The radiation protection group of a power utility has to read dose rates on contaminated ground after an incident, and today it sends people. It wants a radio-controlled tracked vehicle instead: a robot with a flat load deck and a sensor mast that carries a dose-rate instrument and a camera. On the way in it takes shielding, tools or samples.

The group builds five a year in the utility's own small metalwork shop. There is no money for moulds or dies, and two people assemble each vehicle with hand tools. The aim is 12,000 euros a vehicle, without instrument and camera.

The vehicle works outdoors in rain, mud and up to 35 °C, and is hosed down afterwards. The instrument must come off whole, without tools, for cleaning. The group's cameras have a 1/4-20 UNC tripod thread, and its chargers are for 48 V. If the radio link fails, the vehicle must stop. If its power fails, people must be able to push it out.

| Need | Target or limit |
|---|---|
| Payload, spread over the deck | 400 kg |
| Mass without payload | 210 kg at most |
| Size in use, mast down | 1,300 long, 800 wide, 1,700 mm high at most |
| Height in the van | 1,200 mm at most |
| Speed on the level, laden | 50 m/min or more |
| Run time at 1,100 W mean draw | 3 h |
| Ramp, laden: climb, descend, park | 10 degrees |
| Turning, laden | on the spot, on concrete |
| Debris passed between the tracks | 75 mm high |
| Dose rate read at | 1.0 m above ground, ±0.1 m |
| Second, light sensor raised to | 1.8 m or more |
| Guard round the deck, each side removable | 150 mm high or more, 300 N push |
| Radio range | 150 m |
| Emergency stop | to ISO 13850, in reach of a standing person |

---

**What 590 kg on two tracks asks for**

1. **Turning sizes the drive.** I plan on 188 kg of vehicle and 400 kg of load: 588 kg, or 5,770 N. I take track drag as a tenth of that, 577 N. The sprocket's pitch radius is 8 × 60 / 2π = 76.4 mm.
   - Level: 577 / 2 × 0.0764 = 22 N m a side.
   - 10 degree ramp: about 60 N m a side.
   - Turning on the spot at a friction of 0.7, with 576 mm of track on the ground and tracks 444 mm apart: 0.7 × 5,770 × 0.576 / 4 / 0.444 = 1,310 N a side. That is 100 N m, or 122 with drag.

2. **One motor a side, through a hypoid gearbox.** A 48 V, 580 W motor gives 1.85 N m, 5.5 at peak. Through 30:1 at 92 % that is 51 N m rated and 152 at peak. At 25:1 the peak would be 126, only 4 above what turning takes. A worm gearbox of 30:1 at about 70 % would give 116 N m and couldn't turn the laden robot at that friction. It would also resist being pushed.

3. **Motors lie lengthwise.** The hull is 262 mm wide inside. Motor and brake are 135 + 42 = 177 mm long, so two in line across it would need 354 mm. Right-angle gearboxes put them side by side, 170 mm apart, with the battery behind.

4. **The sprocket has its own bearings.** A 25 mm shaft of 42CrMo4 runs in two 6205 bearings in a flanged aluminium housing, so the track doesn't load the gearbox's output. Peak pull is 152 / 0.0764 = 1,990 N, 43.5 mm outside the outer bearing. With the bearings 32 mm apart, that one carries 1,990 × 75.5 / 32 = 4.7 kN before track tension, against a static rating of about 7.8 kN. That leaves 3,100 × 32 / 75.5 = 1,310 N for track tension, which has yet to be worked out.

**Stopping without rearing up**

5. **2.5 N m spring brakes.** They close when power is cut. At the sprockets they give 2 × 75 / 0.0764 = 1,960 N, which, helped by drag, holds 20 degrees laden. With drag, a stop is (1,960 + 577) / 5,770 = 0.44 g. I estimate that the robot, reversing with its load centred 100 mm behind the middle, lifts its nose at 0.47 g. That is too close, as the gearboxes' friction adds about 0.03 g. Brakes of 3 N m would give 0.51 g; 2 N m would give 0.37 g and still park it on the ramp, so the change has to be settled before release. Less load stops harder: 200 kg behind the tower gives (1,960 + 381) / 3,806 = 0.62 g, and I estimate its limit at 0.38 g. So two tail skids of 10 mm plate run back from the rear crossmember, 88 mm above the ground, to 332 mm behind the rear rollers. They touch down once the robot has reared up by 16 degrees, so they clear the foot of the ramp. I estimate its centre of mass to be 479 mm up by then, and 63 mm ahead of the rollers. The skids bear 318 mm behind these, which puts the limit at (63 + 318) / 479 = 0.79 g. All 3,806 N on the two skids bend them at 1,903 × 320 / 4,167 = 146 MPa. A start forward can rear the robot up too: with the full load, the motors' peak gives (2 × 1,990 − 577) / 5,770 = 0.59 g. With 200 kg behind the tower it gives (3,980 − 381) / 3,806 = 0.95 g, beyond the skids' limit. The controller's ramp must hold starts to 0.1 g; to be tested. What limits the pull if that ramp fails has to be worked out. Two pull handles in the rear wall open the brakes by cable for pushing.

**Energy and heat in a closed hull**

6. **Lithium-ion, 48 V, 70 Ah.** 3,360 Wh / 1,100 W = 3.05 h, in 17 kg. Lead-acid at 35 Wh/kg would weigh 96 kg and bring the vehicle to 270 kg. The battery lies low in the middle of the hull, between foam strips.

7. **A filter fan.** If a fifth of 1,100 W becomes heat, a sealed hull of 0.86 m² at 6 W/m²K warms by 43 K, to 78 °C on a hot day. That is too much for the battery. A 50 m³/h fan in the rear wall holds the rise to about 14 K. The price is a filter mat that collects contaminated dust. The mat must come off in a closed cassette, dust and all. That is missed: how the cassette shuts before it is drawn out, and what flow it leaves the fan, have to be worked out.

**Running gear and deck**

8. **Rigid rollers.** Sprung arms would add six pivots and springs. At 1 m/s, and at this price, I bolt three lower rollers a side straight into a folded 4 mm beam. Acetal skids keep the track off the beam's edges between them. Two 50 × 50 × 4 crossmembers carry the hull. With the whole weight on one track, 87 mm outside the hull, and on one crossmember, that bends at 5,770 × 87 / 9,820 = 51 MPa. A screw moves each idler over 54 mm.

9. **A deck above the tracks.** The frame is 40 × 20 × 2 tube in S355. Three of its bearers are bolted to flanges on the hull with six M10. With the load centre 100 mm back, and the middle bearer ignored, the rear one takes 70 %: 1,370 N a bolt. At 122 mm from bolt to deck side, 1,370 × 122 / 1,380 = 121 MPa. A load in the middle still puts 3,924 / 4 = 981 N on each front bolt, so gussets brace the hull's flange at all six. The front ones stand 8 mm forward, clear of a lid screw.

10. **Rails in sockets.** Four hoops of 20 mm tube stand 200 mm above the plate. Two screws free each one.

**Getting the sensors to 1 m, and down again**

11. **A tower of 25 mm rack pipe.** It stands on the front half of the deck, so the rear half stays clear. A welded tower would need cutting for every new sensor. Bought clamp joints, 38 of them on 29 sawn pipes, go together with one key, which suits the labour and price limits. Four M8 bolts hold the base.

12. **A hinged cage.** With the toggle latch open, the upper tower swings back 72 degrees onto the rear rail.

13. **The instrument sits between foam sleeves.** A hand lever frees the padded arm. Lifted 10 mm, the arm lets the box slide out sideways. The probe's axis is at 1,055 mm. A bought monopod lifts the second sensor.

14. **Few leads on the hinge.** The box has its own 7 Ah battery, nearly 9 h at 0.8 A, which also feeds the camera. Only the stop button's and the radio aerial's leads run down the left rear post. They pass under the deck to plugs in the rear wall. Motor leads rise through a grommet in the electrics tray.

**Making five a year**

- Hull, beams, gussets, tail skids, fork and brackets: laser-cut plate, folded where needed. Hull S235, beams, tail skids and fork S355.
- Deck tubes, sockets, crossmembers and tower pipes: sawn. Rails: bent tube.
- Rollers, idlers and hubs in C45, shafts in 42CrMo4, housings in 6061: turned.
- Sprockets: laser-cut 42CrMo4, hardened.
- Tread plate: turret-punched 5052.
- Probe clamps and battery cover in the instrument: printed PA12.
- Bought: tracks, gearboxes, motors, brakes, battery, controller, switches, clamps, latch, monopod and the instrument's charger.

**Assembly and service**

1. Weld hull, crossmembers, beams and tail skids; coat them.
2. Fit skids, rollers and idler forks.
3. Lower each gearbox with motor and brake into the hull. Push the shaft cartridge in from outside until its spigot centres the gearbox, and screw through the wall.
4. Fit hubs and sprockets. Lever on the tracks with the idlers backed off.
5. Fit switches, fan, battery and electrics tray; wire; close the lid.
6. Bolt on the deck, then tower, rails, instrument and camera.

Charging, the two small fuses and brake release are reached from outside. For the electrics, two plugs and six bolts free the deck with its tower, then ten screws the lid. That is slow, and I accept it for a closed hull under a flat deck.

**Check against the brief**

The model that follows lacks the closed filter cassette, a battery that still lasts 3 h when aged, and a brake lever that closes both brakes when let go; all three hold up its release, as does the choice of brake in point 5.

- Payload 400 kg: to be tested. The deck frame bears it when it is spread. A load wholly behind the tower is limited to an estimated 200 kg. The full load must lie partly among the tower's pipes; ask the group whether its loads fit. Test that load's hardest stop in reverse, with the tail skids, and proof-load the hull's flange.
- Mass: met as drawn, about 191 kg, though over my own budget of 170 and 3 kg more than my sums take. The larger battery, the filter cassette and the brake lever must share the 19 kg left; to be weighed.
- Size in use: met as drawn, 1,198 × 697 × 1,500 mm. The brake lever may add 101 mm of length at most.
- Van height: met, under 1,100 mm folded, but the rear of the deck must then be empty, and the tower overhangs it.
- Speed: met by this sum at 48 V, to be tested with the battery low. At rated torque it makes only 3,000 / 30 × 0.48 = 48 m/min, but the level takes 22 / (30 × 0.92) = 0.80 N m of the motor's 1.85. Between 4,000 rpm unloaded and 3,000 rated, that is about 3,570 rpm, or 57 m/min. 50 m/min takes 3,125 rpm, or about 43 V; the battery's lowest voltage must stay above that.
- Run time: missed after 2 % of ageing. 3.05 h takes a new battery's full rated capacity, with no reserve. To last 3 h at 80 % of its capacity, a battery needs 3,300 / 0.8 / 48 = 86 Ah. One of 90 Ah would weigh about 22 kg; its place in the hull, among clips and leads, has to be worked out.
- Ramp: torque and parking met. 60 N m is above the rated 51, so the length of climb is to be tested, as is the descent. With a load only behind the tower, it must go down nose first.
- Turning on the spot: to be tested. At a friction of 0.7 it needs 122 N m. Where dry concrete grips at 0.8 it takes 100 × 0.8 / 0.7 + 22 = 136 N m, which would stall gearboxes of 25:1. These give 5.5 × 30 × 0.92 = 152 N m at the peak, which the motors hold for seconds. With the vehicle at its limit of 210 kg the turn takes 136 × 610 / 588 = 141 N m. Ground that grips at more than about 0.9 will still stall it, and would need stronger motors.
- Debris: met, 88 mm under the crossmembers and tail skids.
- Dose height: met, 1,055 mm.
- Second sensor: met for height, 2,083 mm; sway to be tested.
- Guard: height met, 200 mm. The whole push on one leg gives 300 × 193 / 375 = 154 MPa there; the sockets' welds to the deck frame are to be tested.
- Radio range, and stopping on link loss: to be tested.
- Emergency stop: a latching button, its top at 1,097 mm, drops the contactor and closes the brakes. Conformity to be tested.
- Rain, mud, hosing and 35 °C: to be tested. The battery must bear 35 + 14 = 49 °C.
- Instrument off without tools, camera thread: met, though each camera's foot also needs a thread 11 mm deep and a drilled hole for the pan's stop pin. The group must be asked about both.
- 48 V charging: not yet shown for the vehicle's battery. Its socket takes 48 V, but the group must say whether its chargers suit lithium-ion and stay within the 10 A fuse. The instrument's own battery is missed: it needs a charger of 3 × 4.2 = 12.6 V, and each vehicle comes with one. Whether the group accepts that is open.
- Pushing when dead: missed on the ramp, else to be tested. The brakes open by hand, but laden it takes 577 N and the gearboxes' drag. On the 10 degree ramp 1,002 − 577 = 425 N would carry it away, so one lever at pushing height must replace the locking handles and close both brakes when let go. Its mounting, its pull on two cables and their way up past the deck have to be worked out.
- Own shop: not shown. Ask whether it has the laser, turret punch and printer.
- Price: not costed. Clamp joints, rigid rollers, bought drives and the absence of dies serve it.

The rigid rollers will also shake the picture on rough ground.

design.py (build123d, millimetres) builds the pieces and their assembly, and ends with product, the parts list, where each made piece names the folder of its shop programs. Its other words: bodies: what moves as one, the first standing still; joins: how the copies of a body hold; joints: a tree, each at 0 in the pose drawn; stops: copies that meet at the end of a range; couples: gears, screws, belts and cables; followers: pushed along until they touch; rolls: how it runs on the floor; springs: their two ends; cables: drawn only; order: each copy with the way it comes from, and how far; show: about six seconds of the product at work; along: threaded on before the wire is fixed; carries: the load of its use; yearly: how many are made in a year; spec: the ratings, loads, sizes and flows of such a product; drives: what moves each axis; tools: tool points with their payload; tolerances: datums, sizes and fits that matter, by piece. Part 1 of 5:

FILE: design.py
"""Tracked radiation survey robot: an electric track carrier with a railed deck, a pipe tower
a dose-rate instrument and a camera. X points forward, Y to the left, Z up."""

import functools
import math

from build123d import *


X, Y, Z = Vector(1, 0, 0), Vector(0, 1, 0), Vector(0, 0, 1)
UP = (Align.CENTER, Align.CENTER, Align.MIN)
DOWN = (Align.CENTER, Align.CENTER, Align.MAX)
CUT = Mode.SUBTRACT
SIDES = (-1, 1)  # right, left
CLEAR = {3: 3.4, 4: 4.5, 5: 5.5, 6: 6.6, 8: 9, 10: 11}  # clearance holes, ISO 273 medium
PITCH = {3: 0.5, 4: 0.7, 5: 0.8, 6: 1, 8: 1.25, 10: 1.5, 16: 2}
LEAD_IN = 0.5
EDGE_BREAK = 0.3  # on the cut edges that a hand meets: small pieces are tumbled, large ones chamfered

# Rubber track 148 x 60 x 35
TRACK_Y, TRACK_W, TRACK_PITCH, TRACK_LINKS = 222, 148, 60, 35
BAND, CORD, LUG_H = 14, 8, 16  # band, steel cord above its inner face, tread lugs
LUG_ROOT, LUG_TIP, LUG_FROM, LUG_SWEEP = 32, 16, 10, 18
GUIDE_H, GUIDE_ROOT, GUIDE_TIP, GUIDE_W, GUIDE_Y = 16, 26, 12, 12, 16
WINDOW_L, WINDOW_W = 30, 18

# Sprocket and its hub
DRIVE_X, DRIVE_Z = 405, 202
TEETH, SPROCKET_T = 8, 12
SPROCKET_ROOT = TEETH * TRACK_PITCH / (2 * math.pi) - CORD
TOOTH_R, TOOTH_ROOT, TOOTH_TIP, TOOTH_ROUND = 82, 24, 11, 4
HUB_D, HUB_FLANGE, HUB_SPIGOT, HUB_L, HUB_PCD = 78, 18, 44, 47, 62
END_WASHER_D, END_WASHER_T = 50, 6

# Drive cartridge, measured outward from the hull's side
SHAFT_D, SHAFT_IN, SHAFT_OUT, SHAFT_COLLAR = 25, -92, 109, 30
SHAFT_PLAY, BEARING_GRIP = 0.04, 0.01
DRIVE_BEARING = (25, 52, 15, 33.6)  # 6205-2RS: bore, outside, width, inner ring
DRIVE_BEARINGS = (4, 36)
DRIVE_CLIP = (55, 2, 2.15, 4.7, 6.7)  # DIN 472 52 x 2: groove, ring, slot, width, lug
HOUSING_FLANGE_D, HOUSING_FLANGE, HOUSING_D, HOUSING_L = 104, 10, 66, 60
HOUSING_SPIGOT_D, HOUSING_SPIGOT, SPIGOT_PLAY, GEARBOX_RECESS = 64, 9, 0.04, 5.5  # the spigot passes the wall and centres the gearbox
SEAL_D, SEAL_W, SEAL_GRIP, SLEEVE_L = 47, 7, 0.2, 12  # shaft seal 30 x 47 x 7
SLEEVE_AT = DRIVE_BEARINGS[1] + DRIVE_BEARING[2]
HUB_AT = SLEEVE_AT + SLEEVE_L
KEY_W, KEY_H, KEY_DEPTH, KEY_TOP = 8, 7, 4, 15.8  # DIN 6885 8 x 7
KEY_L, KEYS_AT = 32, (-50, 86)
END_THREAD, END_DRILL, END_BOLT_L = 24, 30, 25  # M10 in the ends of shafts and axles

# Size 50 hypoid gearbox, 86 mm brushless motor and brake
RATIO, PINION_Z, GEARBOX_HALF, GEARBOX_R, GEARBOX_PCD, GEARBOX_REACH = 30, 50, 46, 56, 85, 80
MOTOR_FLANGE, MOTOR_HOLES, MOTOR_PILOT, MOTOR_D, MOTOR_L, MOTOR_SHAFT, FLANGE_T = 86, 69.6, 73, 84, 135, 14, 10
MOTOR_BEARINGS, PINION_BEARINGS, WHEEL_BEARINGS = (7, 112), (-16, -36), (-37, 22)
LAYSHAFT_Z, LAYSHAFT_BOSS, LAYSHAFT_BEARING, GEAR_ROOM = 60, 44, (15, 35, 11), 2  # the layshaft lies above the output, on two 6202
HELICAL_TEETH, HELICAL_MODULE, HELICAL_W = (18, 60), 1.5, 22  # second stage
CROWN_R, CROWN_BACK, HYPOID_R, MESH_GAP = (26, 38), 18, (5.5, 8), 0.5  # first stage, 5 : 45 teeth: crown wheel and pinion at toe and heel
LAST_RATIO = HELICAL_TEETH[1] / HELICAL_TEETH[0]
HELICAL_R = [LAYSHAFT_Z * teeth / sum(HELICAL_TEETH) for teeth in HELICAL_TEETH]
STACK = (25, 100)  # the laminations along the motor
BRAKE_D, BRAKE_L, BRAKE_PCD, BRAKE_FLANGE, BRAKE_DISC, BRAKE_PLATE, BRAKE_SLEEVE = 76, 42, 66, 5, 5.5, 4, 7
BRAKE_HUB, BRAKE_HUB_L, BRAKE_BORE, BRAKE_KEY = 18, 14, 10, 3
RELEASE_PIVOT, RELEASE_PIN, RELEASE_ARM, RELEASE_PULL, RELEASE_T = 22, 5, 66, 9, 3  # the brake's hand release, and the bracket of its cable
CONDUIT_D, FERRULE_D, FERRULE_HEAD, FERRULE_GRIP = 5, 8, (12, 8), 0.04
BRAKE_HOLES = [(BRAKE_PCD / 2 * math.cos(math.radians(a)), BRAKE_PCD / 2 * math.sin(math.radians(a))) for a in (90, 210, 330)]
RATED_NM, PEAK_NM, SPROCKET_RPM = 51, 152, 125
PAYLOAD, PAYLOAD_X = 400, -100

# Rollers and idlers
ROLLER_D, ROLLER_HALF, NECK_D, NECK_HALF, WHEEL_BORE = 78, 56, 44, 25, 34
ROLLER_XS, ROLLER_Z = (-288, 0, 288), LUG_H + BAND + ROLLER_D / 2
TOP_ROLLER_X, TOP_ROLLER_Z = 56, 240
IDLER_D, IDLER_HALF, IDLER_DISH, IDLER_X, IDLER_Z = 108, 58, 92, -371, 224
WHEEL_BEARING = (20, 47, 14, 28.6)  # 6204-2RS, behind a lip seal: bore, outside, width, inner ring
WHEEL_CLIP = (49.5, 1.75, 1.85, 4.4, 6.4)  # DIN 472 47 x 1.75
SEAT_AT, RELIEF_D, RELIEF, WHEEL_GRIP = 32, 41, 1, 0.02
AXLE_HALF, AXLE_COLLAR, STUB_END, STUB_BORE, STUB_BOLT_L = 61, 25, 58, 10.5, 140
AXLE_PLAY, END_PLAY = 0.014, 0.2  # the inner rings slide on the standing axle
COLLAR_HALF = SEAT_AT - END_PLAY / 2

# Track beams and tensioners
PLATE, PLATE_R, BEAM_R = 4, 4, 8  # hull and beam plate, and their inside bend radii
BEAM_X, BEAM_TOP, BEAM_LOW, BEAM_NOSE = (-312, 335), 138, 50, 30
CROSS_S, CROSS_WALL, CROSS_R, CROSS_XS = 50, 4, 6, (-210, 210)
CROSS_HALF = TRACK_Y - AXLE_HALF - PLATE
TAIL_SKID, TAIL_Y = (385, CROSS_S, 10), 80  # they touch down when the robot has reared up by 16 degrees, and clear the foot of a 10 degree ramp
WEB_PLAY, STRAP, STRAP_Y = 0.4, (30, 60, PLATE), 171  # two webs and a strap carry each crossmember on through the beam
SKID, SKID_RAMP, SKID_GAP, SKID_SCREWS = (180, 48, 20), (30, 14), 6, 90  # between the rollers the band slides on these, not on the beam's edges
SKID_Z = LUG_H + BAND + SKID_GAP
SKID_XS = [(a + b) / 2 for a, b in zip(ROLLER_XS, ROLLER_XS[1:])]
BRACKET_T, BRACKET_R, BRACKET_W, BRACKET_FOOT = 6, 8, 44, 40
TENSION_Z, GUIDE_S, GUIDE_WALL, GUIDE_R, GUIDE_X = 170.5, 35, 2, 3, (-195, -51)
RISER_W, RISER_L, NUT_PLATE_T, NUT_PLATE_S = 20, 124, 18, 40
RISER_H = TENSION_Z - GUIDE_S / 2 - BEAM_TOP
FORK_T, FORK_R, FORK_W, FORK_X, FORK_KNEE = 10, 15, 30, -262, -294
SLIDE_S, SLIDE_R, TAKE_UP, BACK_OFF = 30, 1, 10, 44  # travel
SLIDE_END = GUIDE_X[1] - BACK_OFF
TENSION_SCREW_L, LOCKNUT_H = 80, 8

# Hull
HULL_Y, HULL_REAR, HULL_FRONT, HULL_LOW, HULL_TOP = 135, -290, 467, BEAM_TOP, 365
HULL_IN, FLOOR_Z = HULL_Y - PLATE, HULL_LOW + PLATE
CHIN, BROW_Z, BROW_X, SEAM_X, LIP, WING_Y, WING_X = 30, 294, 400, 400, 32, 196, 412
LID_T, LID_R, LID_LIP, LID_Y, LID_FRONT = 3, 5, 20, 160, 402
GASKET_T, GASKET_W, LID_SPACER = 7, 21, (4.3, 8, 5)  # the lid seats on spacers, which leave the foam squeezed by 29 %
LID_Z = HULL_TOP + LID_SPACER[2]
LID_SCREWS = [(-271 + 163 * k, s * 151) for k in range(5) for s in SIDES]  # all in the wings, outside the hull
GUSSET, GUSSET_TOE, GUSSET_SNIP, GUSSET_SPAN, GUSSET_SHIFT = (59, 34), 8, 6, 60, 8  # two under the wing at each of the deck's six pads; the front ones are shifted clear of a lid screw
ISOLATOR_AT, CHARGE_AT, STOP_SOCKET_AT, AERIAL_SOCKET_AT, FAN_AT = (-92, 300), (0, 190), (86, 290), (112, 290), (0, 280)  # y and z on the rear wall
PANEL_FUSES_AT, RELEASES_AT = [(-80, 240), (-110, 240)], [(s * 108, 182) for s in SIDES]
ISOLATOR_D, CHARGE_D, TNC_D, AERIAL_D, FUSE_BARREL, RELEASE_BARREL = 22, 20, 12.7, 6.35, 25, 40
FAN, FAN_CUT, FAN_DEEP, FAN_SCREWS = (116, 116), (92, 92), 42, [(a * 52, b * 52) for a in SIDES for b in SIDES]  # it blows filtered air in, past battery and motors
OUTLET, OUTLET_CUT, OUTLET_SCREWS = (190, 52), (160, 36), [(s * 88, 0) for s in SIDES]  # in the brow, under the deck
LOUVRE_H, LOUVRE_EAR, LOUVRE_PITCH = 12, 3, 9
WELD_PAD = (16, 16, 8)  # tapped M5 and welded in, so that no screw passes the hull's skin
PANEL_PLAY = 0.3

# Battery and drive electrics
BLOCK, BLOCK_PLAY, BATTERY_X, POLE_X, POLE_Y, POLE_S, POLE_H = (308, 181, 170), 2.8, -38, 120, -65, 14, 7
THIN, THIN_R, PAN_H, PAN_L = 2, 2, 20, 296  # the battery's tray
LINER, LINER_Z = (146, 14, 4), 12  # foam strips that fill the play round the battery, squeezed by 30 %
BAR_W, BAR_T, BAR_END, PAD_T, PAD_SQUEEZE = 40, 6, 8, 10, 3
BATTERY_POST, POST_THREAD, POST_DRILL = (12, 20), 13, 17
PAN_HALF, POST_X = BLOCK[1] / 2 + BLOCK_PLAY, BLOCK[0] / 2 + BLOCK_PLAY + BATTERY_POST[0] / 2
BLOCK_Z = FLOOR_Z + THIN
BLOCK_TOP = BLOCK_Z + BLOCK[2]
BAR_Z = BLOCK_TOP + PAD_T - PAD_SQUEEZE
TRAY_T, TRAY_X, TRAY_Y, TRAY_Z = 6, (135, 366), HULL_IN - 2, 306
PAD_Y, PAD_Z = HULL_IN - WELD_PAD[1] / 2, TRAY_Z - TRAY_T
TRAY_SCREWS, CLIP_SCREWS = ([(x, s * PAD_Y) for s in SIDES for x in xs] for xs in ((160, 288), (-150, -10)))
CONTROLLER_AT, CONTROLLER, CONTROLLER_HOLES = (303, -25), (117, 148, 40), [(x, y) for x in (-40, 40) for y in (-68, 68)]
CONVERTER_AT, CONVERTER, CONVERTER_EARS = (327, 92), (52, 56, 24), 32
RECEIVER_AT, RECEIVER, RECEIVER_EARS = (255, 92), (36, 36, 16), 24
CONTACTOR_AT, CONTACTOR_EARS, FUSE_AT, FUSE_EARS = (-250, 65), 29, (-250, -57), 38
GROMMET_AT, GROMMET_D, GROMMET_BORE, GROMMET_LIP = (214, 0), 35, 28, 40
BOARD, BOARD_T, BOARD_HOLES, STANDOFF = (70, 100), 1.6, [(x, y) for x in (-30, 30) for y in (-45, 45)], 8
SAFETY_AT = (172, 66)
SAFETY_PLUGS = {"supply": (25, 30), "receiver": (25, 6), "controller": (25, -14), "precharge": (25, -32), "stop": (-25, 31), "contactor": (-25, 15), "left brake": (-25, 1), "right brake": (-25, -12)}

# P-clips that carry the leads past the battery and under the deck, as sold
P_CLIP_D = 12  # diameter of the cable, pipe or hose that it holds
P_CLIP_W = 12  # width of the steel band
P_CLIP_T = 0.8  # thickness of the band
P_CLIP_LINER = 1.5  # thickness of the rubber under the band
P_CLIP_BEND = 1.5  # inner radius of the upper leg's bend
P_CLIP_HOLE = 5.3  # screw hole
P_CLIP_HX = 13.5  # from the bundle's axis to the screw
P_CLIP_END = 19.5  # from the bundle's axis to the legs' end
P_CLIP_RUN = 5.93  # straight rubber on the lower leg
P_CLIP_ARC = 289  # how far the rubber goes round the loop
P_CLIP_WIDE = 14.4  # width over the rubber
CLIP_AXIS, CLIP_LEGS = P_CLIP_D / 2 + P_CLIP_LINER + P_CLIP_T, 2 * P_CLIP_T + 0.2

# Deck and rails
DECK_L, DECK_W, DECK_Z, DECK_TUBE, DECK_WALL, DECK_R = 1100, 640, 400, (40, 20), 2, 3
DECK_UNDER = DECK_Z - DECK_TUBE[1]
BEARER_XS, JOIST_XS, BEARER_L = (-250, -105, 250), (-395,), DECK_W - 2 * DECK_TUBE[0]
DECK_PAD, DECK_PAD_Y = (36, 32, DECK_UNDER - HULL_TOP), 178
DECK_CAP, DRAIN_D = (54, 18, 2), 6  # closes each cut corner
TREAD, TREAD_T = (1060, 576), 3
TREAD_STEP, TREAD_BAR, TREAD_H = 44, (28, 4), 1.5  # the bars are embossed, not rolled
RIVET_YS, RIVET_END_X, RIVET_HOLE, TREAD_HOLE = (-198, 0, 198), 520, 4.1, 4.2
DECK_GROMMET_AT, DECK_GROMMET_D, DECK_GROMMET_BORE, DECK_GROMMET_LIP, DECK_CLIP_Y = (5, 105), 20, 15, 23, 222  # the way of the leads from the tower
PEG_D, PEG_HEAD, PEG_L, PEG_AT = 16, 21, 30, (247, 304)
RAIL_D, RAIL_WALL, RAIL_R, RAIL_FOOT, RAIL_TOP = 20, 1.5, 50, 342, 593
SIDE_RAIL, END_RAIL = 890, 490  # between the legs' centres
RAIL_BAR, RAIL_BAR_R, RAIL_BAR_Z, RAIL_PLATE_L, RAIL_PLATE_T = (15, 20), 2, 470, 316, 2
BAR_EAR = 8  # a rail bar ends this far from the leg's axis
SOCKET_D, SOCKET_WALL, SOCKET_L, SOCKET_FLOOR, RAIL_SCREW_Z = 25, 2, 60, 2, 356
RAIL_OUT = SOCKET_D - SOCKET_WALL - RAIL_D / 2  # its screw draws each leg against the socket's outer wall
RAIL_PLUG_L, RAIL_PLUG_HEAD, RAIL_PLUG_PLAY = 26, 2, 0.3

# Tower of 25 mm rack pipe
PIPE_D, PIPE_WALL = 25, 1.5
PLUG_GRIP = 0.1  # the plugs' ribs are 23 across as sold, and are drawn folded
RUN_D, RUN_HALF, BRANCH_D, BRANCH_END, PIPE_GAP = 30, 17, 29, 52, 29  # clamp joint; a branch pipe ends PIPE_GAP from the run's axis
JOINT_SLIT, JOINT_SCREW, JOINT_SEAT, TWIN = 1, 21, 9, 38
SLIP = 0.3  # play of the upper posts in the crosses, and of the sill in the pivots
REAR_X, FRONT_X, POST_Y, LEG_Y = 40, 478, 83, 125
FOOT, FOOT_Y, FOOT_OUT = (30, 76, 5), 230, 18
SPACER_D, SPACER_WALL, WELD_CHAMFER = 14, 2.5, 16.6  # welded into the tubes that the tower bolts pass
BASE_Z = DECK_Z + TREAD_T + FOOT[2] + PIPE_D / 2
SILL_Z, SILL_Y, SILL_TWIN_Y = BASE_Z + TWIN, (-105, 145), 48.5
LEG_TOP, SADDLE_Z, MID_Z, LATCH_BAR_Z, SHELF_Z, TOP_Z = 653.5, 618.5, 657.5, 744.5, 1002.5, 1177.5
BASE_PIPE, TOP_PIPE, SHELF_X, SHELF_CROSS_XS = 510, 204, (-34, 497), (170, 382)
ARM_Y, ARM_X, TOP_TWIN_Y = 48, 294, 85
COPE_EAR = 9.5  # a front post ends this far from the axis of the joint that it sits on
COPE_D = BRANCH_D + 1  # it bears at its crown, and has room for the coat at its flanks
COPE_AXIS = COPE_EAR + (COPE_D - BRANCH_D) / 2
FOAM_D, FOAM_WALL, FOAM_SQUEEZE = 43, 9.2, 2  # it grips the pipe; the instrument box is squeezed between the sleeves
MID_FOAM, MID_FOAM_XS, ARM_FOAM, ARM_FOAM_X, SHELF_FOAM, SHELF_FOAM_X, NOSE_FOAM = 235, (100, 94), 128, 97, 90, 236, 56
LATCH_POST_TOP, LATCH_Z, LATCH_HOLES, LATCH_PIVOT, LATCH_TAIL = 704, 712, (-24, -34), 9, 52
TRUNNION, TRUNNION_D, BAIL_D, BAIL_Y, BAIL_PLAY = (-12, 9.3), 6, 3, 12.5, 0.15  # the bail's pivot lies 7 degrees past dead centre
LATCH_SPRING, SPRING_FREE = (5.2, 8, 20), 25  # bore, outside and fitted length; at 20 N/mm the two pull 200 N, and the lever needs 7 N to open
HOOK_T, HOOK_W, HOOK_R, HOOK_DROP, HOOK_TIP, HOOK_HOLE, TAPPING_HOLE = 2.5, 16, 2.5, 4, 2.5, 3.8, 2.8
EMBLEM_D, EMBLEM_Z, EMBLEM_T, BACKING_T, EMBLEM_SPACER, COUNTERSINK = 182, 918, 3, 6, 3, 11.6
RIVET_NUT_HOLE, RIVET_NUT_HEAD, RIVET_NUT_L, RIVET_NUT_THREAD = 7, 1, 9.8, 5.5  # M5, as set
MAST_X, MAST_LOW, MAST_CLAMP_ZS, MAST_STROKE = REAR_X - TWIN, 781, (960, 1106), 380
MAST_TOPS, MAST_DS, MAST_PLATE = (462, 489, 542), (25, 20, 16), (52, 7)  # sections above the foot
COLLET_T, COLLET_L, COLLET_DOWN, COLLET_GRIP = 2.5, 12, 18, 0.3

# Stop button and radio aerial, on the far side of the shelf
STOP_AT, AERIAL_AT, BRACKET_X, AERIAL_ARM = (105, 135), (10, 160), (62, 148), 24
STATION, STATION_H, STATION_BASE, STATION_WALL, STATION_HOLES, GLAND_D, GLAND_L = 68, 53, 27, 2.5, [(s * 27, s * 20) for s in SIDES], 20, 27
STOP_LEAD, AERIAL_LEAD, LEADS_OUT, LEADS_ANGLE, TIE_ZS, TIE = 6, 5, 15.5, 128, (570, 760, 900), (3.6, 1.2)  # both run down the left rear post

# Instrument box
SEALING_T = 1.5  # washers on the screws that pass the case's wall
CASE, CASE_X, CASE_WALL, CASE_R, CASE_GASKET, CASE_LID, CASE_SUNK = (265, 190, 102), 292.5, 3, 8, 2, 32, 14
CASE_Z = SHELF_Z + FOAM_D / 2 - FOAM_SQUEEZE
CASE_POST, CASE_PANEL, CASE_PANEL_Z, CASE_DIMPLES, CASE_COVER, CASE_COVER_Z = 17, (214, 80), 51, (5, 9, 88), (140, 44), 30
CASE_SCREWS = [(x, y) for x in (-121, 121) for y in (-83.5, 83.5)]
HANDLE_SPAN, HANDLE_Z, HANDLE_DROP, HANDLE_SEAT, HANDLE_SCREWS = 160, 50, 47, 9, (-86, -75, 75, 86)
PLUG_AT, BUTTON_AT, CASE_VENT_AT, PANEL_HOLE = (-62, 24), (-20, 70), (45, 70), 12  # y and z on the rear wall
CHASSIS, CHASSIS_T, CHASSIS_Z, CHASSIS_SCREWS = (224, 144), 5, 9, [(x, y) for x in (-104, 104) for y in (-64, 64)]
PROBE_D, PROBE_L, PROBE_X, PROBE_CLAMP_Y, PROBE_CLAMP_W, PROBE_EARS, PROBE_EAR_T = 30, 110, 80, 51.5, 14, 24, 5
PACK, PACK_AT, PACK_EARS = (56, 70, 38), (-66, -8), 46
PRINT_WALL, PRINT_PLAY = 3, 0.5
CUSHION, LIFT = (24, 56, 6), 4  # foam that presses probe and battery up into their holders, and its fitted height
MODEM, MODEM_AT, MODEM_EARS = (56, 26, 22), (2, 54), 34
COUNTER_AT = (8, -16)
COUNTER_PLUGS = {"battery": (-25, 28), "button": (-25, 0), "camera": (-25, -28), "modem": (25, 24), "probe": (25, -24)}

# Camera
CAMERA_Z, CAMERA_TILT = TOP_Z + TWIN, 10
CAMERA_X, CAMERA_W, CAMERA_H, CAMERA_BEVEL, HOOD = (-96, 52), 92, 75, 17, 26
TRIPOD_D, TRIPOD_PITCH, TRIPOD_L = 6.35, 1.27, 11  # 1/4-20 UNC camera thread
PAN_POST_L, PAN_BORE, PAN_POCKET, PAN_WASHER, POST_SCREW_Z = 24, 8, 17, (8.4, 16, 1.6), -7
PAN_PIN, PAN_PIN_OUT, PAN_PIN_R, PAN_SLOT, PAN_SLOT_ARC = (4, 16), 4, 10.3, (6, 3), 169  # stop pin and its way
PAN_SHOULDER, PAN_HEAD = (7.92, 15.9), (11.1, 5.6)  # shoulder screw 5/16 x 5/8
# Disc springs, three in series: bore, outside, thickness and fitted height. They hold the pan with 380 N and 0.8 N m, and the tilt with 590 N and 2 N m
DISCS, PAN_DISC, TILT_DISC = 3, (8.2, 16, 0.6, 0.75), (6.2, 12.5, 0.7, 0.8)  # 1.05 and 1 high when free
PAN_WEB = PAN_SHOULDER[1] - PAN_WASHER[2] - DISCS * PAN_DISC[3]
CAMERA_RISE = PIPE_GAP + PAN_POST_L + PAN_WASHER[2]
POD_X, POD_W, POD_H = (-120, -20), 50, 31  # the supply pod under the camera
ANTENNA_AT, ANTENNA_D, ANTENNA_L = (-90, 54, 39), 11, 176
CAMERA_PLUG_ZS = (-4, -22)


# ---------------------------------------------------------------- helpers


def at(origin, z=Z, x=None):
    """A place whose own z, and x if given, point these ways."""
    return Location(Plane(origin=origin, z_dir=z, x_dir=x))


def square(pcd):
    """Four holes on a circle, at 45 degrees."""
    return [(a * pcd / math.sqrt(8), b * pcd / math.sqrt(8)) for a in SIDES for b in SIDES]


def half_section(points):
    """An outline of (radius, z) to revolve about Z."""
    with BuildSketch(Plane.XZ) as section:
        Polygon(*points, align=None)
    return section.sketch


def folded(line, thickness, radius, plane):
    """The section of sheet that is folded along this middle line."""
    points = [Vector(*p) for p in line]
    ways = [(b - a).normalized() for a, b in zip(points, points[1:])]
    left, right, inner, outer = [], [], [], []
    for point, a, b in zip(points, ways[:1] + ways, ways + ways[-1:]):
        mitre = Z.cross(a + b) * (thickness / 2 / (1 + a.dot(b)))
        left.append(point + mitre)
        right.append(point - mitre)
        if abs(turn := a.cross(b).Z) > 1e-6:
            inner.append(left[-1] if turn > 0 else right[-1])
            outer.append(right[-1] if turn > 0 else left[-1])
    with BuildSketch(plane) as section:
        Polygon(*right, *left[::-1], align=None)
        for corners, r in ((inner, radius), (outer, radius + thickness)):
            fillet([v for v in section.vertices() if any((Vector(v) - c).length < 1e-4 for c in corners)], r)
    return section.sketch


def ring(bore, outside, height):
    with BuildPart() as part:
        Cylinder(outside / 2, height, align=UP)
        Hole(bore / 2)
    return part.part


def plate(length, width, thickness, corner=0, holes=()):
    """A flat plate on z = 0, with holes (x, y, diameter)."""
    with BuildPart() as part:
        with BuildSketch():
            RectangleRounded(length, width, corner) if corner else Rectangle(length, width)
            for x, y, d in holes:
                with Locations((x, y)):
                    Circle(d / 2, mode=CUT)
        extrude(amount=thickness)
    return part.part


def box_tube(width, height, wall, radius, length):
    """A hollow section along Y, centred: width along X, height along Z."""
    with BuildPart() as part:
        with BuildSketch(Plane.XZ):
            RectangleRounded(width, height, radius)
            RectangleRounded(width - 2 * wall, height - 2 * wall, radius - wall, mode=CUT)
        extrude(amount=length / 2, both=True)
    return part.part


def end_thread(z, way, d=10, tapped=END_THREAD, drilled=END_DRILL, point=140):
    """The room of a blind tapped hole that starts at z and goes this way."""
    core = (d - PITCH[d]) / 2
    tip = core / math.tan(math.radians(point / 2))
    return half_section([(r, z + way * deep) for r, deep in ((0, 0), (d / 2, 0), (d / 2, tapped), (core, tapped), (core, drilled), (0, drilled + tip))])


# ---------------------------------------------------------------- standard parts

HEADS = {  # head diameter or size across flats, height, key
    "ISO4762": {4: (7, 4, 3), 6: (10, 6, 5), 8: (13, 8, 6)},
    "ISO7380": {4: (7.6, 2.2, 2.5), 5: (9.5, 2.75, 3), 6: (10.5, 3.3, 4), 8: (14, 4.4, 5)},
    "ISO7045": {3: (5.6, 2.4, 0), 4: (8, 3.1, 0)},
    "TAPPING": {3.5: (6.6, 2.9, 0)},
    "ISO4017": {10: (16, 6.4, 0), 16: (24, 10, 0)},
}


def make_screw(standard, d, length):
    head, high, key = HEADS[standard][d]
    with BuildPart() as part:
        if standard == "ISO4017":
            with BuildSketch():
                RegularPolygon(head / 2, 6, major_radius=False)
            extrude(amount=high)
        elif standard == "ISO4762":
            Cylinder(head / 2, high, align=UP)
        else:
            rim, top = (0.15, 0.2) if standard == "ISO7380" else (0.45, 0.3)
            revolve(half_section([(0, 0), (head / 2, 0), (head / 2, rim * high), (0.42 * head, (0.45 + 0.55 * rim) * high), (top * head, high), (0, high)]), Axis.Z)
        Cylinder(d / 2, length, align=DOWN)
        with BuildSketch(Plane.XY.offset(high)):
            if key:
                RegularPolygon(key / 2, 6, major_radius=False)
            elif standard != "ISO4017":
                Rectangle(0.8 * d, 0.2 * d)
                Rectangle(0.2 * d, 0.8 * d)
            else:
                Circle(0.3 * head)
        extrude(amount=-0.2 if standard == "ISO4017" else -0.55 * high, mode=CUT)
    return part.part


def make_countersunk_screw():  # ISO 10642 M5 x 20
    with BuildPart() as part:
        revolve(half_section([(0, 0), (5.6, 0), (2.5, -3.1), (2.5, -20), (0, -20)]), Axis.Z)
        with BuildSketch():
            RegularPolygon(1.5, 6, major_radius=False)
        extrude(amount=-1.9, mode=CUT)
    return part.part


def make_flange_bolt(length):  # DIN 6921 M10
    with BuildPart() as part:
        revolve(half_section([(0, -length), (5, -length), (5, 0), (11.15, 0), (11.15, 1.5), (7.5, 3), (0, 3)]), Axis.Z)
        with BuildSketch():
            RegularPolygon(7.5, 6, major_radius=False)
        extrude(amount=9.2)
    return part.part


def make_nut(d, flats, high, collar=0):
    with BuildPart() as part:
        with BuildSketch():
            RegularPolygon(flats / 2, 6, major_radius=False)
        extrude(amount=high)
        if collar:
            Cylinder(0.46 * flats, high + collar, align=UP)
        Hole(d / 2)
    return part.part


def make_inner_ring(bearing):
    return ring(bearing[0], bearing[3], bearing[2])


def make_outer_ring(bearing):
    return ring(bearing[3] + 0.4, bearing[1], bearing[2])


def make_circlip(clip):
    groove, thick, _, wide, lug = clip
    with BuildPart() as part:
        with BuildSketch():
            Circle(groove / 2)
            with Locations((0, -0.2 * wide)):
                Circle(groove / 2 - 0.8 * wide, mode=CUT)
            with Locations(*[(s * 6.5, lug - 2.2 - groove / 2) for s in SIDES]):
                Circle(2.7)
                Circle(1.25, mode=CUT)
            Rectangle(7.4, groove, align=(Align.CENTER, Align.MAX), mode=CUT)
        extrude(amount=thick)
    return part.part


def make_key():
    with BuildPart() as part:
        with BuildSketch():
            SlotOverall(KEY_L, KEY_W)
        extrude(amount=KEY_H)
    return part.part


def make_shaft_seal(shaft):
    """Its air side lies on z = 0."""
    lip, out = shaft / 2, (SEAL_D + SEAL_GRIP) / 2
    with BuildPart() as part:
        revolve(half_section([(lip, 0), (out, 0), (out, SEAL_W), (out - 1.8, SEAL_W), (out - 1.8, 1.8), (lip + 2.5, 1.8), (lip + 2.5, 6), (lip, 5.5), (lip, 4.8), (lip + 1.2, 2), (lip, 0.7)]), Axis.Z)
    return part.part


def make_disc_spring(disc):
    """As fitted: the outer edge stands on z = 0, the inner edge is on top."""
    bore, outside, thick, high = disc
    with BuildPart() as part:
        revolve(half_section([(outside / 2, 0), (outside / 2, thick), (bore / 2, high), (bore / 2, high - thick)]), Axis.Z)
    return part.part


def make_blind_rivet():
    grip = TREAD_T + DECK_WALL
    with BuildPart() as part:
        revolve(half_section([(0, 0.5), (1.2, 0.5), (1.2, 1.7), (2.7, 1.4), (4.2, 0.6), (4.2, 0), (2, 0), (2, -grip), (2.9, -grip), (2.2, -grip - 4), (0, -grip - 4)]), Axis.Z)
    return part.part


def make_rivet_nut():
    """Set in a tower pipe: its collar bears on the curved bore."""
    body, collar = RIVET_NUT_HOLE / 2, 4.6
    grip = PIPE_D / 2 - math.sqrt((PIPE_D / 2 - PIPE_WALL) ** 2 - collar ** 2)
    with BuildPart() as part:
        revolve(half_section([(2.8, RIVET_NUT_HEAD), (5, RIVET_NUT_HEAD), (5, 0), (body, 0), (body, -grip), (collar, -grip), (collar, -grip - 1.3), (body, -grip - 1.3), (body, -RIVET_NUT_L),
                              (2.5, -RIVET_NUT_L), (2.5, RIVET_NUT_THREAD - RIVET_NUT_L), (2.8, RIVET_NUT_THREAD - RIVET_NUT_L)]), Axis.Z)
    return part.part


def make_p_clip_band():
    r, b = P_CLIP_D / 2 + P_CLIP_LINER + P_CLIP_T / 2, P_CLIP_BEND + P_CLIP_T / 2  # to the middle of the band: the loop, the upper leg's bend
    zl, zu = r + P_CLIP_T / 2, 1.5 * P_CLIP_T + 0.2
    fall = math.asin((zl - zu - b) / (r + b))
    xb = (r + b) * math.cos(fall)
    deg = math.degrees(fall)
    with BuildPart() as band:
        with BuildLine(Plane.XZ) as path:
            Line((P_CLIP_END, P_CLIP_T / 2), (0, P_CLIP_T / 2))
            CenterArc((0, zl), r, -90, -270 - deg)
            CenterArc((xb, zu + b), b, 180 - deg, 90 + deg)
            Line((xb, zu), (P_CLIP_END, zu))
        with BuildSketch(Plane(origin=(P_CLIP_END, 0, P_CLIP_T / 2), x_dir=(0, 1, 0), z_dir=(-1, 0, 0))):
            Rectangle(P_CLIP_W, P_CLIP_T)
        sweep(path=path.line)
        with Locations((P_CLIP_HX, 0)):
            Cylinder(P_CLIP_HOLE / 2, 10, mode=Mode.SUBTRACT)
        fillet(band.edges().filter_by(Axis.Z).group_by(Axis.X)[-1], 0.4 * P_CLIP_W)  # the legs' rounded ends
    return band.part


def make_p_clip_liner():
    r = P_CLIP_D / 2 + P_CLIP_LINER  # the band's inside
    zl = r + P_CLIP_T
    with BuildPart() as liner:
        with BuildSketch(Plane.YZ) as channel:  # a channel that grips the band's edges
            with Locations((0, (P_CLIP_T + P_CLIP_LINER - 0.8) / 2)):
                Rectangle(P_CLIP_WIDE, P_CLIP_T + P_CLIP_LINER + 0.8)
            with Locations((0, P_CLIP_T / 2)):
                Rectangle(P_CLIP_W + 0.1, P_CLIP_T + 0.1, mode=Mode.SUBTRACT)
            with Locations((0, -0.5)):
                Rectangle(P_CLIP_W - 4, 1.2, mode=Mode.SUBTRACT)
        extrude(amount=P_CLIP_RUN)
        revolve(channel.sketch, axis=Axis((0, 0, zl), (0, 1, 0)), revolution_arc=P_CLIP_ARC)
        split(bisect_by=Plane.XY)  # the screw presses the lips flat on the face below
    return liner.part


def make_standoff():
    with BuildPart() as part:
        with BuildSketch():
            RegularPolygon(2.75, 6, major_radius=False)
        extrude(amount=STANDOFF)
        Cylinder(1.5, 6, align=DOWN)
        with Locations((0, 0, STANDOFF)):
            Hole(1.5, 6)
    return part.part


def make_grommet(hole, opening, outside, panel):
    bore, seat, lip = opening / 2, hole / 2, outside / 2
    with BuildPart() as part:
        revolve(half_section([(bore, 2), (lip, 2), (lip, 0), (seat, 0), (seat, -panel), (lip, -panel), (lip, -panel - 2), (bore, -panel - 2)]), Axis.Z)
        fillet([e for e in part.edges().filter_by(GeomType.CIRCLE) if abs(e.radius - lip) < 0.01], 0.8)
    return part.part


TIED = [X.rotate(Axis.Z, LEADS_ANGLE + s * 12) * LEADS_OUT for s in SIDES]  # the stop button's and the aerial's lead, from the post's axis


def make_cable_tie():
    """Closed round a post and both leads."""
    wide, thick = TIE
    with BuildPart() as part:
        for grow, mode in ((thick, Mode.ADD), (0, CUT)):
            with BuildSketch():
                Circle(PIPE_D / 2 + grow)
                with Locations(sum(TIED, Vector()) / 2):
                    SlotCenterToCenter((TIED[1] - TIED[0]).length, STOP_LEAD + 2 * grow, rotation=LEADS_ANGLE + 90)
            extrude(amount=wide / 2, both=True, mode=mode)
        with Locations((0, PIPE_D / 2 + thick / 2, 0)):
            Box(6.4, 4.6, 6.2, align=(Align.MIN, Align.MIN, Align.CENTER))  # ratchet head
    return part.part


def make_pipe_plug():
    bore = PIPE_D / 2 - PIPE_WALL
    with BuildPart() as part:
        Cylinder(PIPE_D / 2, 4, align=UP)
        fillet(part.edges().sort_by(Axis.Z)[-1], 1.6)
        Cylinder(bore - 1.2, 13, align=DOWN)
        with Locations(*[(0, 0, -2.8 * (k + 1)) for k in range(4)]):
            Cylinder(bore + PLUG_GRIP / 2, 0.9, align=UP)  # ribs
        Cylinder(bore - 2.8, 13, align=DOWN, mode=CUT)
    return part.part


# ---------------------------------------------------------------- track and wheels

TRACK_WHEELS = [(Vector(x, z), r) for x, z, r in (
    (DRIVE_X, DRIVE_Z, SPROCKET_ROOT), (TOP_ROLLER_X, TOP_ROLLER_Z, ROLLER_D / 2), (IDLER_X, IDLER_Z, IDLER_D / 2),
    (ROLLER_XS[0], ROLLER_Z, ROLLER_D / 2), (ROLLER_XS[-1], ROLLER_Z, ROLLER_D / 2))]


def track_line(out):
    """The loop's arcs and straights at this distance outside the band's inner face, from the sprocket's front."""
    def tangent(first, second):
        gap = second[0] - first[0]
        return math.degrees(math.atan2(gap.Y, gap.X) - math.acos((first[1] - second[1]) / gap.length)) % 360

    def on(wheel, angle):
        return wheel[0] + X.rotate(Axis.Z, angle) * (wheel[1] + out)

    wheels = TRACK_WHEELS + TRACK_WHEELS[:1]
    angles = [0] + [tangent(a, b) for a, b in zip(wheels, wheels[1:])] + [360]
    edges = []
    for k, wheel in enumerate(wheels):
        a, b = angles[k:k + 2]
        edges.append(Edge.make_three_point_arc(on(wheel, a), on(wheel, (a + b) / 2), on(wheel, b)))
        if k < len(TRACK_WHEELS):
            edges.append(Edge.make_line(on(wheel, b), on(wheels[k + 1], b)))
    return edges


def track_place(link):
    """On the band's inner face at this link: x along the loop, y outward."""
    edges = track_line(CORD)
    run = link % TRACK_LINKS / TRACK_LINKS * sum(e.length for e in edges)
    for edge in edges:
        if run <= edge.length:
            way = edge.tangent_at(run / edge.length)
            return at(edge.position_at(run / edge.length) + Z.cross(way) * CORD, Z, -way)
        run -= edge.length


def make_track():
    """The loop lies in XY, its width along Z."""
    lugs = []
    for side in SIDES:
        with BuildPart() as lug:
            with BuildSketch(Plane.XY.offset(side * LUG_FROM)):
                Polygon((-LUG_ROOT / 2, CORD), (LUG_ROOT / 2, CORD), (LUG_TIP / 2, BAND + LUG_H + 2), (-LUG_TIP / 2, BAND + LUG_H + 2), align=None)
            extrude(amount=TRACK_W / 2, dir=(side * Z).rotate(Axis.Y, side * LUG_SWEEP))
        lugs += [track_place(k + 0.5 + side / 4) * Pos(-LUG_FROM, 0, 0) * lug.part for k in range(TRACK_LINKS)]
    with BuildPart() as guide:
        with BuildSketch(*[Plane.XY.offset(s * GUIDE_Y) for s in SIDES]):
            Polygon((-GUIDE_TIP / 2, -GUIDE_H), (GUIDE_TIP / 2, -GUIDE_H), (GUIDE_ROOT / 2, 1), (-GUIDE_ROOT / 2, 1), align=None)
        extrude(amount=GUIDE_W / 2, both=True)
    with BuildPart() as part:
        extrude(Face(Wire(track_line(BAND)), [Wire(track_line(0))]), TRACK_W / 2, both=True)
        with Locations(*[track_place(k) for k in range(TRACK_LINKS)]):
            Box(WINDOW_L, 2 * BAND + 2, WINDOW_W, mode=CUT)
        add(lugs + [track_place(k + 0.5) * guide.part for k in range(TRACK_LINKS)])
        extrude(Face(Wire(track_line(BAND + LUG_H))), TRACK_W / 2, both=True, mode=Mode.INTERSECT)
    return part.part


def make_sprocket():
    with BuildPart() as part:
        with BuildSketch() as outline:
            Circle(SPROCKET_ROOT)
            with PolarLocations(0, TEETH):
                Polygon((SPROCKET_ROOT - 2, -TOOTH_ROOT / 2), (TOOTH_R, -TOOTH_TIP / 2), (TOOTH_R, TOOTH_TIP / 2), (SPROCKET_ROOT - 2, TOOTH_ROOT / 2), align=None)
            fillet([v for v in outline.vertices() if abs(math.sin(math.atan2(v.Y, v.X) * TEETH / 2)) > 0.1], TOOTH_ROUND)
            Circle(HUB_SPIGOT / 2 + 0.15, mode=CUT)
            with Locations(*square(HUB_PCD)):
                Circle(CLEAR[8] / 2, mode=CUT)
        extrude(amount=SPROCKET_T)
    return part.part


def make_sprocket_hub():
    bore, flange, spigot, c = SHAFT_D / 2, HUB_D / 2, HUB_SPIGOT / 2, LEAD_IN
    with BuildPart() as part:
        revolve(half_section([(bore + c, 0), (flange - c, 0), (flange, c), (flange, HUB_FLANGE - c), (flange - c, HUB_FLANGE), (spigot, HUB_FLANGE), (spigot, HUB_L - c),
                              (spigot - c, HUB_L), (bore + c, HUB_L), (bore, HUB_L - c), (bore, c)]), Axis.Z)
        Box(KEY_TOP, KEY_W, HUB_L, align=(Align.MIN, Align.CENTER, Align.MIN), mode=CUT)
        with Locations(*square(HUB_PCD)):
            Hole(4)  # M8
    return part.part


def make_end_washer():
    return ring(CLEAR[10], END_WASHER_D, END_WASHER_T)


def make_drive_shaft(stock=0):
    """The stock is what is ground off each side of the bearing seats."""
    slip, seat, collar, c = (SHAFT_D - SHAFT_PLAY) / 2, (SHAFT_D + BEARING_GRIP) / 2 + stock, SHAFT_COLLAR / 2, LEAD_IN
    inner, outer = DRIVE_BEARINGS[0] + DRIVE_BEARING[2], DRIVE_BEARINGS[1]
    with BuildPart() as part:
        revolve(half_section([(0, SHAFT_IN), (slip - c, SHAFT_IN), (slip, SHAFT_IN + c), (slip, DRIVE_BEARINGS[0] - 1), (seat, DRIVE_BEARINGS[0]), (seat, inner), (collar, inner), (collar, outer),
                              (seat, outer), (seat, SLEEVE_AT - 1), (slip, SLEEVE_AT), (slip, SHAFT_OUT - c), (slip - c, SHAFT_OUT), (0, SHAFT_OUT)]), Axis.Z)
        revolve(end_thread(SHAFT_OUT, -1), Axis.Z, mode=CUT)
        with BuildSketch(Plane.YZ.offset(SHAFT_D / 2 - KEY_DEPTH)):
            with Locations(*[(0, z) for z in KEYS_AT]):
                SlotOverall(KEY_L, KEY_W, rotation=90)
        extrude(amount=KEY_H, mode=CUT)
    return part.part


def make_seal_sleeve(stock=0):
    """Hardened; the stock is what is ground off each side."""
    bore, out = SHAFT_D / 2, SHAFT_COLLAR / 2
    with BuildPart() as part:
        revolve(half_section([(bore + 0.3, 0), (out + stock, 0), (out + stock, SLEEVE_L - 1.5 - 3 * stock), (out - LEAD_IN, SLEEVE_L), (bore - stock, SLEEVE_L), (bore - stock, 0.3 + stock)]), Axis.Z)
    return part.part


def make_bearing_housing():
    bore, groove, c = DRIVE_BEARING[1] / 2, DRIVE_CLIP[0] / 2, LEAD_IN
    spigot, flange, body, floor = (HOUSING_SPIGOT_D - SPIGOT_PLAY) / 2, HOUSING_FLANGE_D / 2, HOUSING_D / 2, SLEEVE_AT + 0.2
    with BuildPart() as part:
        revolve(half_section([(bore + c, -HOUSING_SPIGOT), (spigot - c, -HOUSING_SPIGOT), (spigot, c - HOUSING_SPIGOT), (spigot, 0), (flange, 0), (flange, HOUSING_FLANGE - c), (flange - c, HOUSING_FLANGE),
                              (body, HOUSING_FLANGE), (body, HOUSING_L - c), (body - c, HOUSING_L), (SEAL_D / 2 + c, HOUSING_L), (SEAL_D / 2, HOUSING_L - c), (SEAL_D / 2, floor), (bore, floor),
                              (bore, DRIVE_BEARINGS[0]), (groove, DRIVE_BEARINGS[0]), (groove, DRIVE_BEARINGS[0] - DRIVE_CLIP[2]), (bore, DRIVE_BEARINGS[0] - DRIVE_CLIP[2]), (bore, c - HOUSING_SPIGOT)]), Axis.Z)
        with Locations(*square(GEARBOX_PCD)):
            Hole(CLEAR[8] / 2)
    return part.part


CLIP_AT = SEAT_AT + WHEEL_BEARING[2] + 0.1


def spool(diameter, face):
    """Half a wheel's section, from its middle to one face: neck, tread, then the seat of seal and bearing."""
    seat, groove, tread = (WHEEL_BEARING[1] - WHEEL_GRIP) / 2, WHEEL_CLIP[0] / 2, diameter / 2
    return [(NECK_D / 2, NECK_HALF), (tread, NECK_HALF), *face, (seat + LEAD_IN, ROLLER_HALF), (seat, ROLLER_HALF - LEAD_IN), (seat, CLIP_AT + WHEEL_CLIP[2]), (groove, CLIP_AT + WHEEL_CLIP[2]),
            (groove, CLIP_AT), (seat, CLIP_AT), (seat, SEAT_AT), (RELIEF_D / 2, SEAT_AT), (RELIEF_D / 2, SEAT_AT - RELIEF), (WHEEL_BORE / 2, SEAT_AT - RELIEF)]


def wheel(half):
    with BuildPart() as part:
        revolve(half_section(half + [(r, -z) for r, z in half[::-1]]), Axis.Z)
    return part.part


def make_roller():
    return wheel(spool(ROLLER_D, [(ROLLER_D / 2, ROLLER_HALF - 2), (ROLLER_D / 2 - 2, ROLLER_HALF)]))


def make_idler():
    return wheel(spool(IDLER_D, [(IDLER_D / 2, IDLER_HALF - 2), (IDLER_D / 2 - 2, IDLER_HALF), (IDLER_DISH / 2 + 2, IDLER_HALF), (IDLER_DISH / 2, ROLLER_HALF)]))


def axle(end):
    """A fixed axle from -AXLE_HALF to end, with a collar between its bearing seats."""
    seat, collar, c = (WHEEL_BEARING[0] - AXLE_PLAY) / 2, AXLE_COLLAR / 2, LEAD_IN
    return half_section([(0, -AXLE_HALF), (seat - c, -AXLE_HALF), (seat, c - AXLE_HALF), (seat, -COLLAR_HALF), (collar, -COLLAR_HALF), (collar, COLLAR_HALF), (seat, COLLAR_HALF),
                         (seat, end - c), (seat - c, end), (0, end)])


def make_axle():
    with BuildPart() as part:
        revolve(axle(AXLE_HALF), Axis.Z)
        for s in SIDES:
            revolve(end_thread(s * AXLE_HALF, -s), Axis.Z, mode=CUT)
    return part.part


def make_stub_axle():
    with BuildPart() as part:
        revolve(axle(STUB_END), Axis.Z)
        Hole(STUB_BORE / 2)
    return part.part


# ---------------------------------------------------------------- beams, tensioners and hull

# Middle lines of the folded pieces
BEAM_LINE = [(s * (AXLE_HALF + PLATE / 2), z) for s, z in ((-1, BEAM_LOW), (-1, BEAM_TOP - PLATE / 2), (1, BEAM_TOP - PLATE / 2), (1, BEAM_LOW))]
BRACKET_LINE = [(BRACKET_FOOT, BRACKET_T / 2), (-BRACKET_T / 2, BRACKET_T / 2), (-BRACKET_T / 2, TOP_ROLLER_Z - BEAM_TOP + BRACKET_W / 2)]
FORK_LINE = [(x, s * (AXLE_HALF + FORK_T / 2)) for x, s in ((IDLER_X - FORK_W / 2, -1), (FORK_X - FORK_T / 2, -1), (FORK_X - FORK_T / 2, 1), (IDLER_X - FORK_W / 2, 1))]
SIDE_LINES = {s: [(s * (HULL_Y - PLATE / 2), HULL_LOW), (s * (HULL_Y - PLATE / 2), HULL_TOP - PLATE / 2), (s * WING_Y, HULL_TOP - PLATE / 2)] for s in SIDES}
BELLY_LINE = [(HULL_REAR + LIP, HULL_TOP - PLATE / 2), (HULL_REAR + PLATE / 2, HULL_TOP - PLATE / 2), (HULL_REAR + PLATE / 2, HULL_LOW + PLATE / 2), (SEAM_X, HULL_LOW + PLATE / 2)]
NOSE_LINE = [(SEAM_X, HULL_LOW + PLATE / 2), (HULL_FRONT - PLATE / 2 - CHIN, HULL_LOW + PLATE / 2), (HULL_FRONT - PLATE / 2, HULL_LOW + PLATE / 2 + CHIN), (HULL_FRONT - PLATE / 2, BROW_Z),
             (BROW_X, HULL_TOP - PLATE / 2), (BROW_X - LIP, HULL_TOP - PLATE / 2)]
PAN_LINE = [(s * (PAN_HALF + THIN / 2), z) for s, z in ((-1, PAN_H), (-1, THIN / 2), (1, THIN / 2), (1, PAN_H))]
LID_LINE = [(HULL_REAR + LID_T / 2, LID_LIP), (HULL_REAR + LID_T / 2, LID_T / 2), (LID_FRONT - LID_T / 2, LID_T / 2), (LID_FRONT - LID_T / 2, LID_LIP)]

def make_track_beam():
    with BuildPart() as part:
        extrude(folded(BEAM_LINE, PLATE, BEAM_R, Plane.YZ.offset(BEAM_X[0])), BEAM_X[1] - BEAM_X[0], dir=X)
        with BuildSketch(Plane.XZ):
            Polygon((BEAM_X[1] - BEAM_NOSE, BEAM_LOW), (BEAM_X[1], BEAM_LOW), (BEAM_X[1], BEAM_LOW + BEAM_NOSE), align=None)
            with Locations(*[(x, ROLLER_Z) for x in ROLLER_XS]):
                Circle(CLEAR[10] / 2)
            with Locations(*[(x + s * SKID_SCREWS / 2, ROLLER_Z) for x in SKID_XS for s in SIDES]):
                Circle(CLEAR[8] / 2)
        extrude(amount=TRACK_W, both=True, mode=CUT)
    return part.part


def make_beam_web():
    """Stands in the channel, in line with a wall of the crossmember; its top edge lies along X."""
    with BuildPart() as part:
        with BuildSketch() as outline:
            Rectangle(2 * AXLE_HALF - WEB_PLAY, CROSS_S - PLATE, align=(Align.CENTER, Align.MAX))
            chamfer(outline.vertices().group_by(Axis.Y)[-1], BEAM_R)
        extrude(amount=PLATE)
    return part.part


def make_beam_strap():
    return plate(*STRAP, 5)


def make_tail_skid():
    """Stands on edge behind the rear crossmember; its round corners slide on the ground and clear the hull's welds."""
    return plate(*TAIL_SKID, 10)


SKID_HOLES = [(s * SKID_SCREWS / 2, ROLLER_Z - SKID_Z) for s in SIDES]


def make_track_skid():
    """Its sliding edge lies along X."""
    (long, high, thick), (run, rise) = SKID, SKID_RAMP
    with BuildPart() as part:
        with BuildSketch() as outline:
            Polygon((run - long / 2, 0), (long / 2 - run, 0), (long / 2, rise), (long / 2, high), (-long / 2, high), (-long / 2, rise), align=None)
            fillet(outline.vertices().group_by(Axis.Y)[0], run)
            with Locations(*SKID_HOLES):
                Circle(4, mode=CUT)  # M8
        extrude(amount=thick)
    return part.part


def make_crossmember():
    with BuildPart() as part:
        add(box_tube(CROSS_S, CROSS_S, CROSS_WALL, CROSS_R, 2 * CROSS_HALF))
        with Locations((0, 0, -CROSS_S / 2)):
            Hole(CLEAR[6] / 2, 2 * CROSS_WALL)  # vent and drain
    return part.part


def make_roller_bracket():
    with BuildPart() as part:
        extrude(folded(BRACKET_LINE, BRACKET_T, BRACKET_R, Plane.YZ), BRACKET_W / 2, both=True)
        chamfer(part.edges().filter_by(Axis.Y).group_by(Axis.Z)[-1], 10)
        with Locations(at((0, 0, TOP_ROLLER_Z - BEAM_TOP), Y)):
            Hole(CLEAR[10] / 2)
    return part.part


def make_tension_tube():
    return box_tube(GUIDE_S, GUIDE_S, GUIDE_WALL, GUIDE_R, GUIDE_X[1] - GUIDE_X[0])


def make_tension_riser():
    return plate(RISER_L, RISER_W, RISER_H)


def make_nut_plate():
    return plate(NUT_PLATE_S, NUT_PLATE_S, NUT_PLATE_T, 1, [(0, 0, 16)])  # M16


def make_slide_bar():
    with BuildPart() as part:
        with BuildSketch(Plane.YZ):
            RectangleRounded(SLIDE_S, SLIDE_S, SLIDE_R)
        extrude(amount=SLIDE_END - FORK_X)
    return part.part


def make_idler_fork():
    with BuildSketch(Plane.XZ) as arm:
        with BuildLine():
            Polyline((FORK_X + FORK_W, TENSION_Z), (FORK_KNEE, TENSION_Z), (IDLER_X, IDLER_Z))
            offset(amount=FORK_W / 2)
        make_face()
        with Locations((IDLER_X, IDLER_Z)):
            Circle(CLEAR[10] / 2, mode=CUT)
    with BuildPart() as part:
        extrude(folded(FORK_LINE, FORK_T, FORK_R, Plane.XY), DRIVE_Z + IDLER_D, dir=Z)
        extrude(arm.sketch, TRACK_W, both=True, mode=Mode.INTERSECT)
    return part.part


SIDE_BROW = [(HULL_FRONT, BROW_Z + 1), (WING_X, HULL_TOP - 3 * PLATE)]
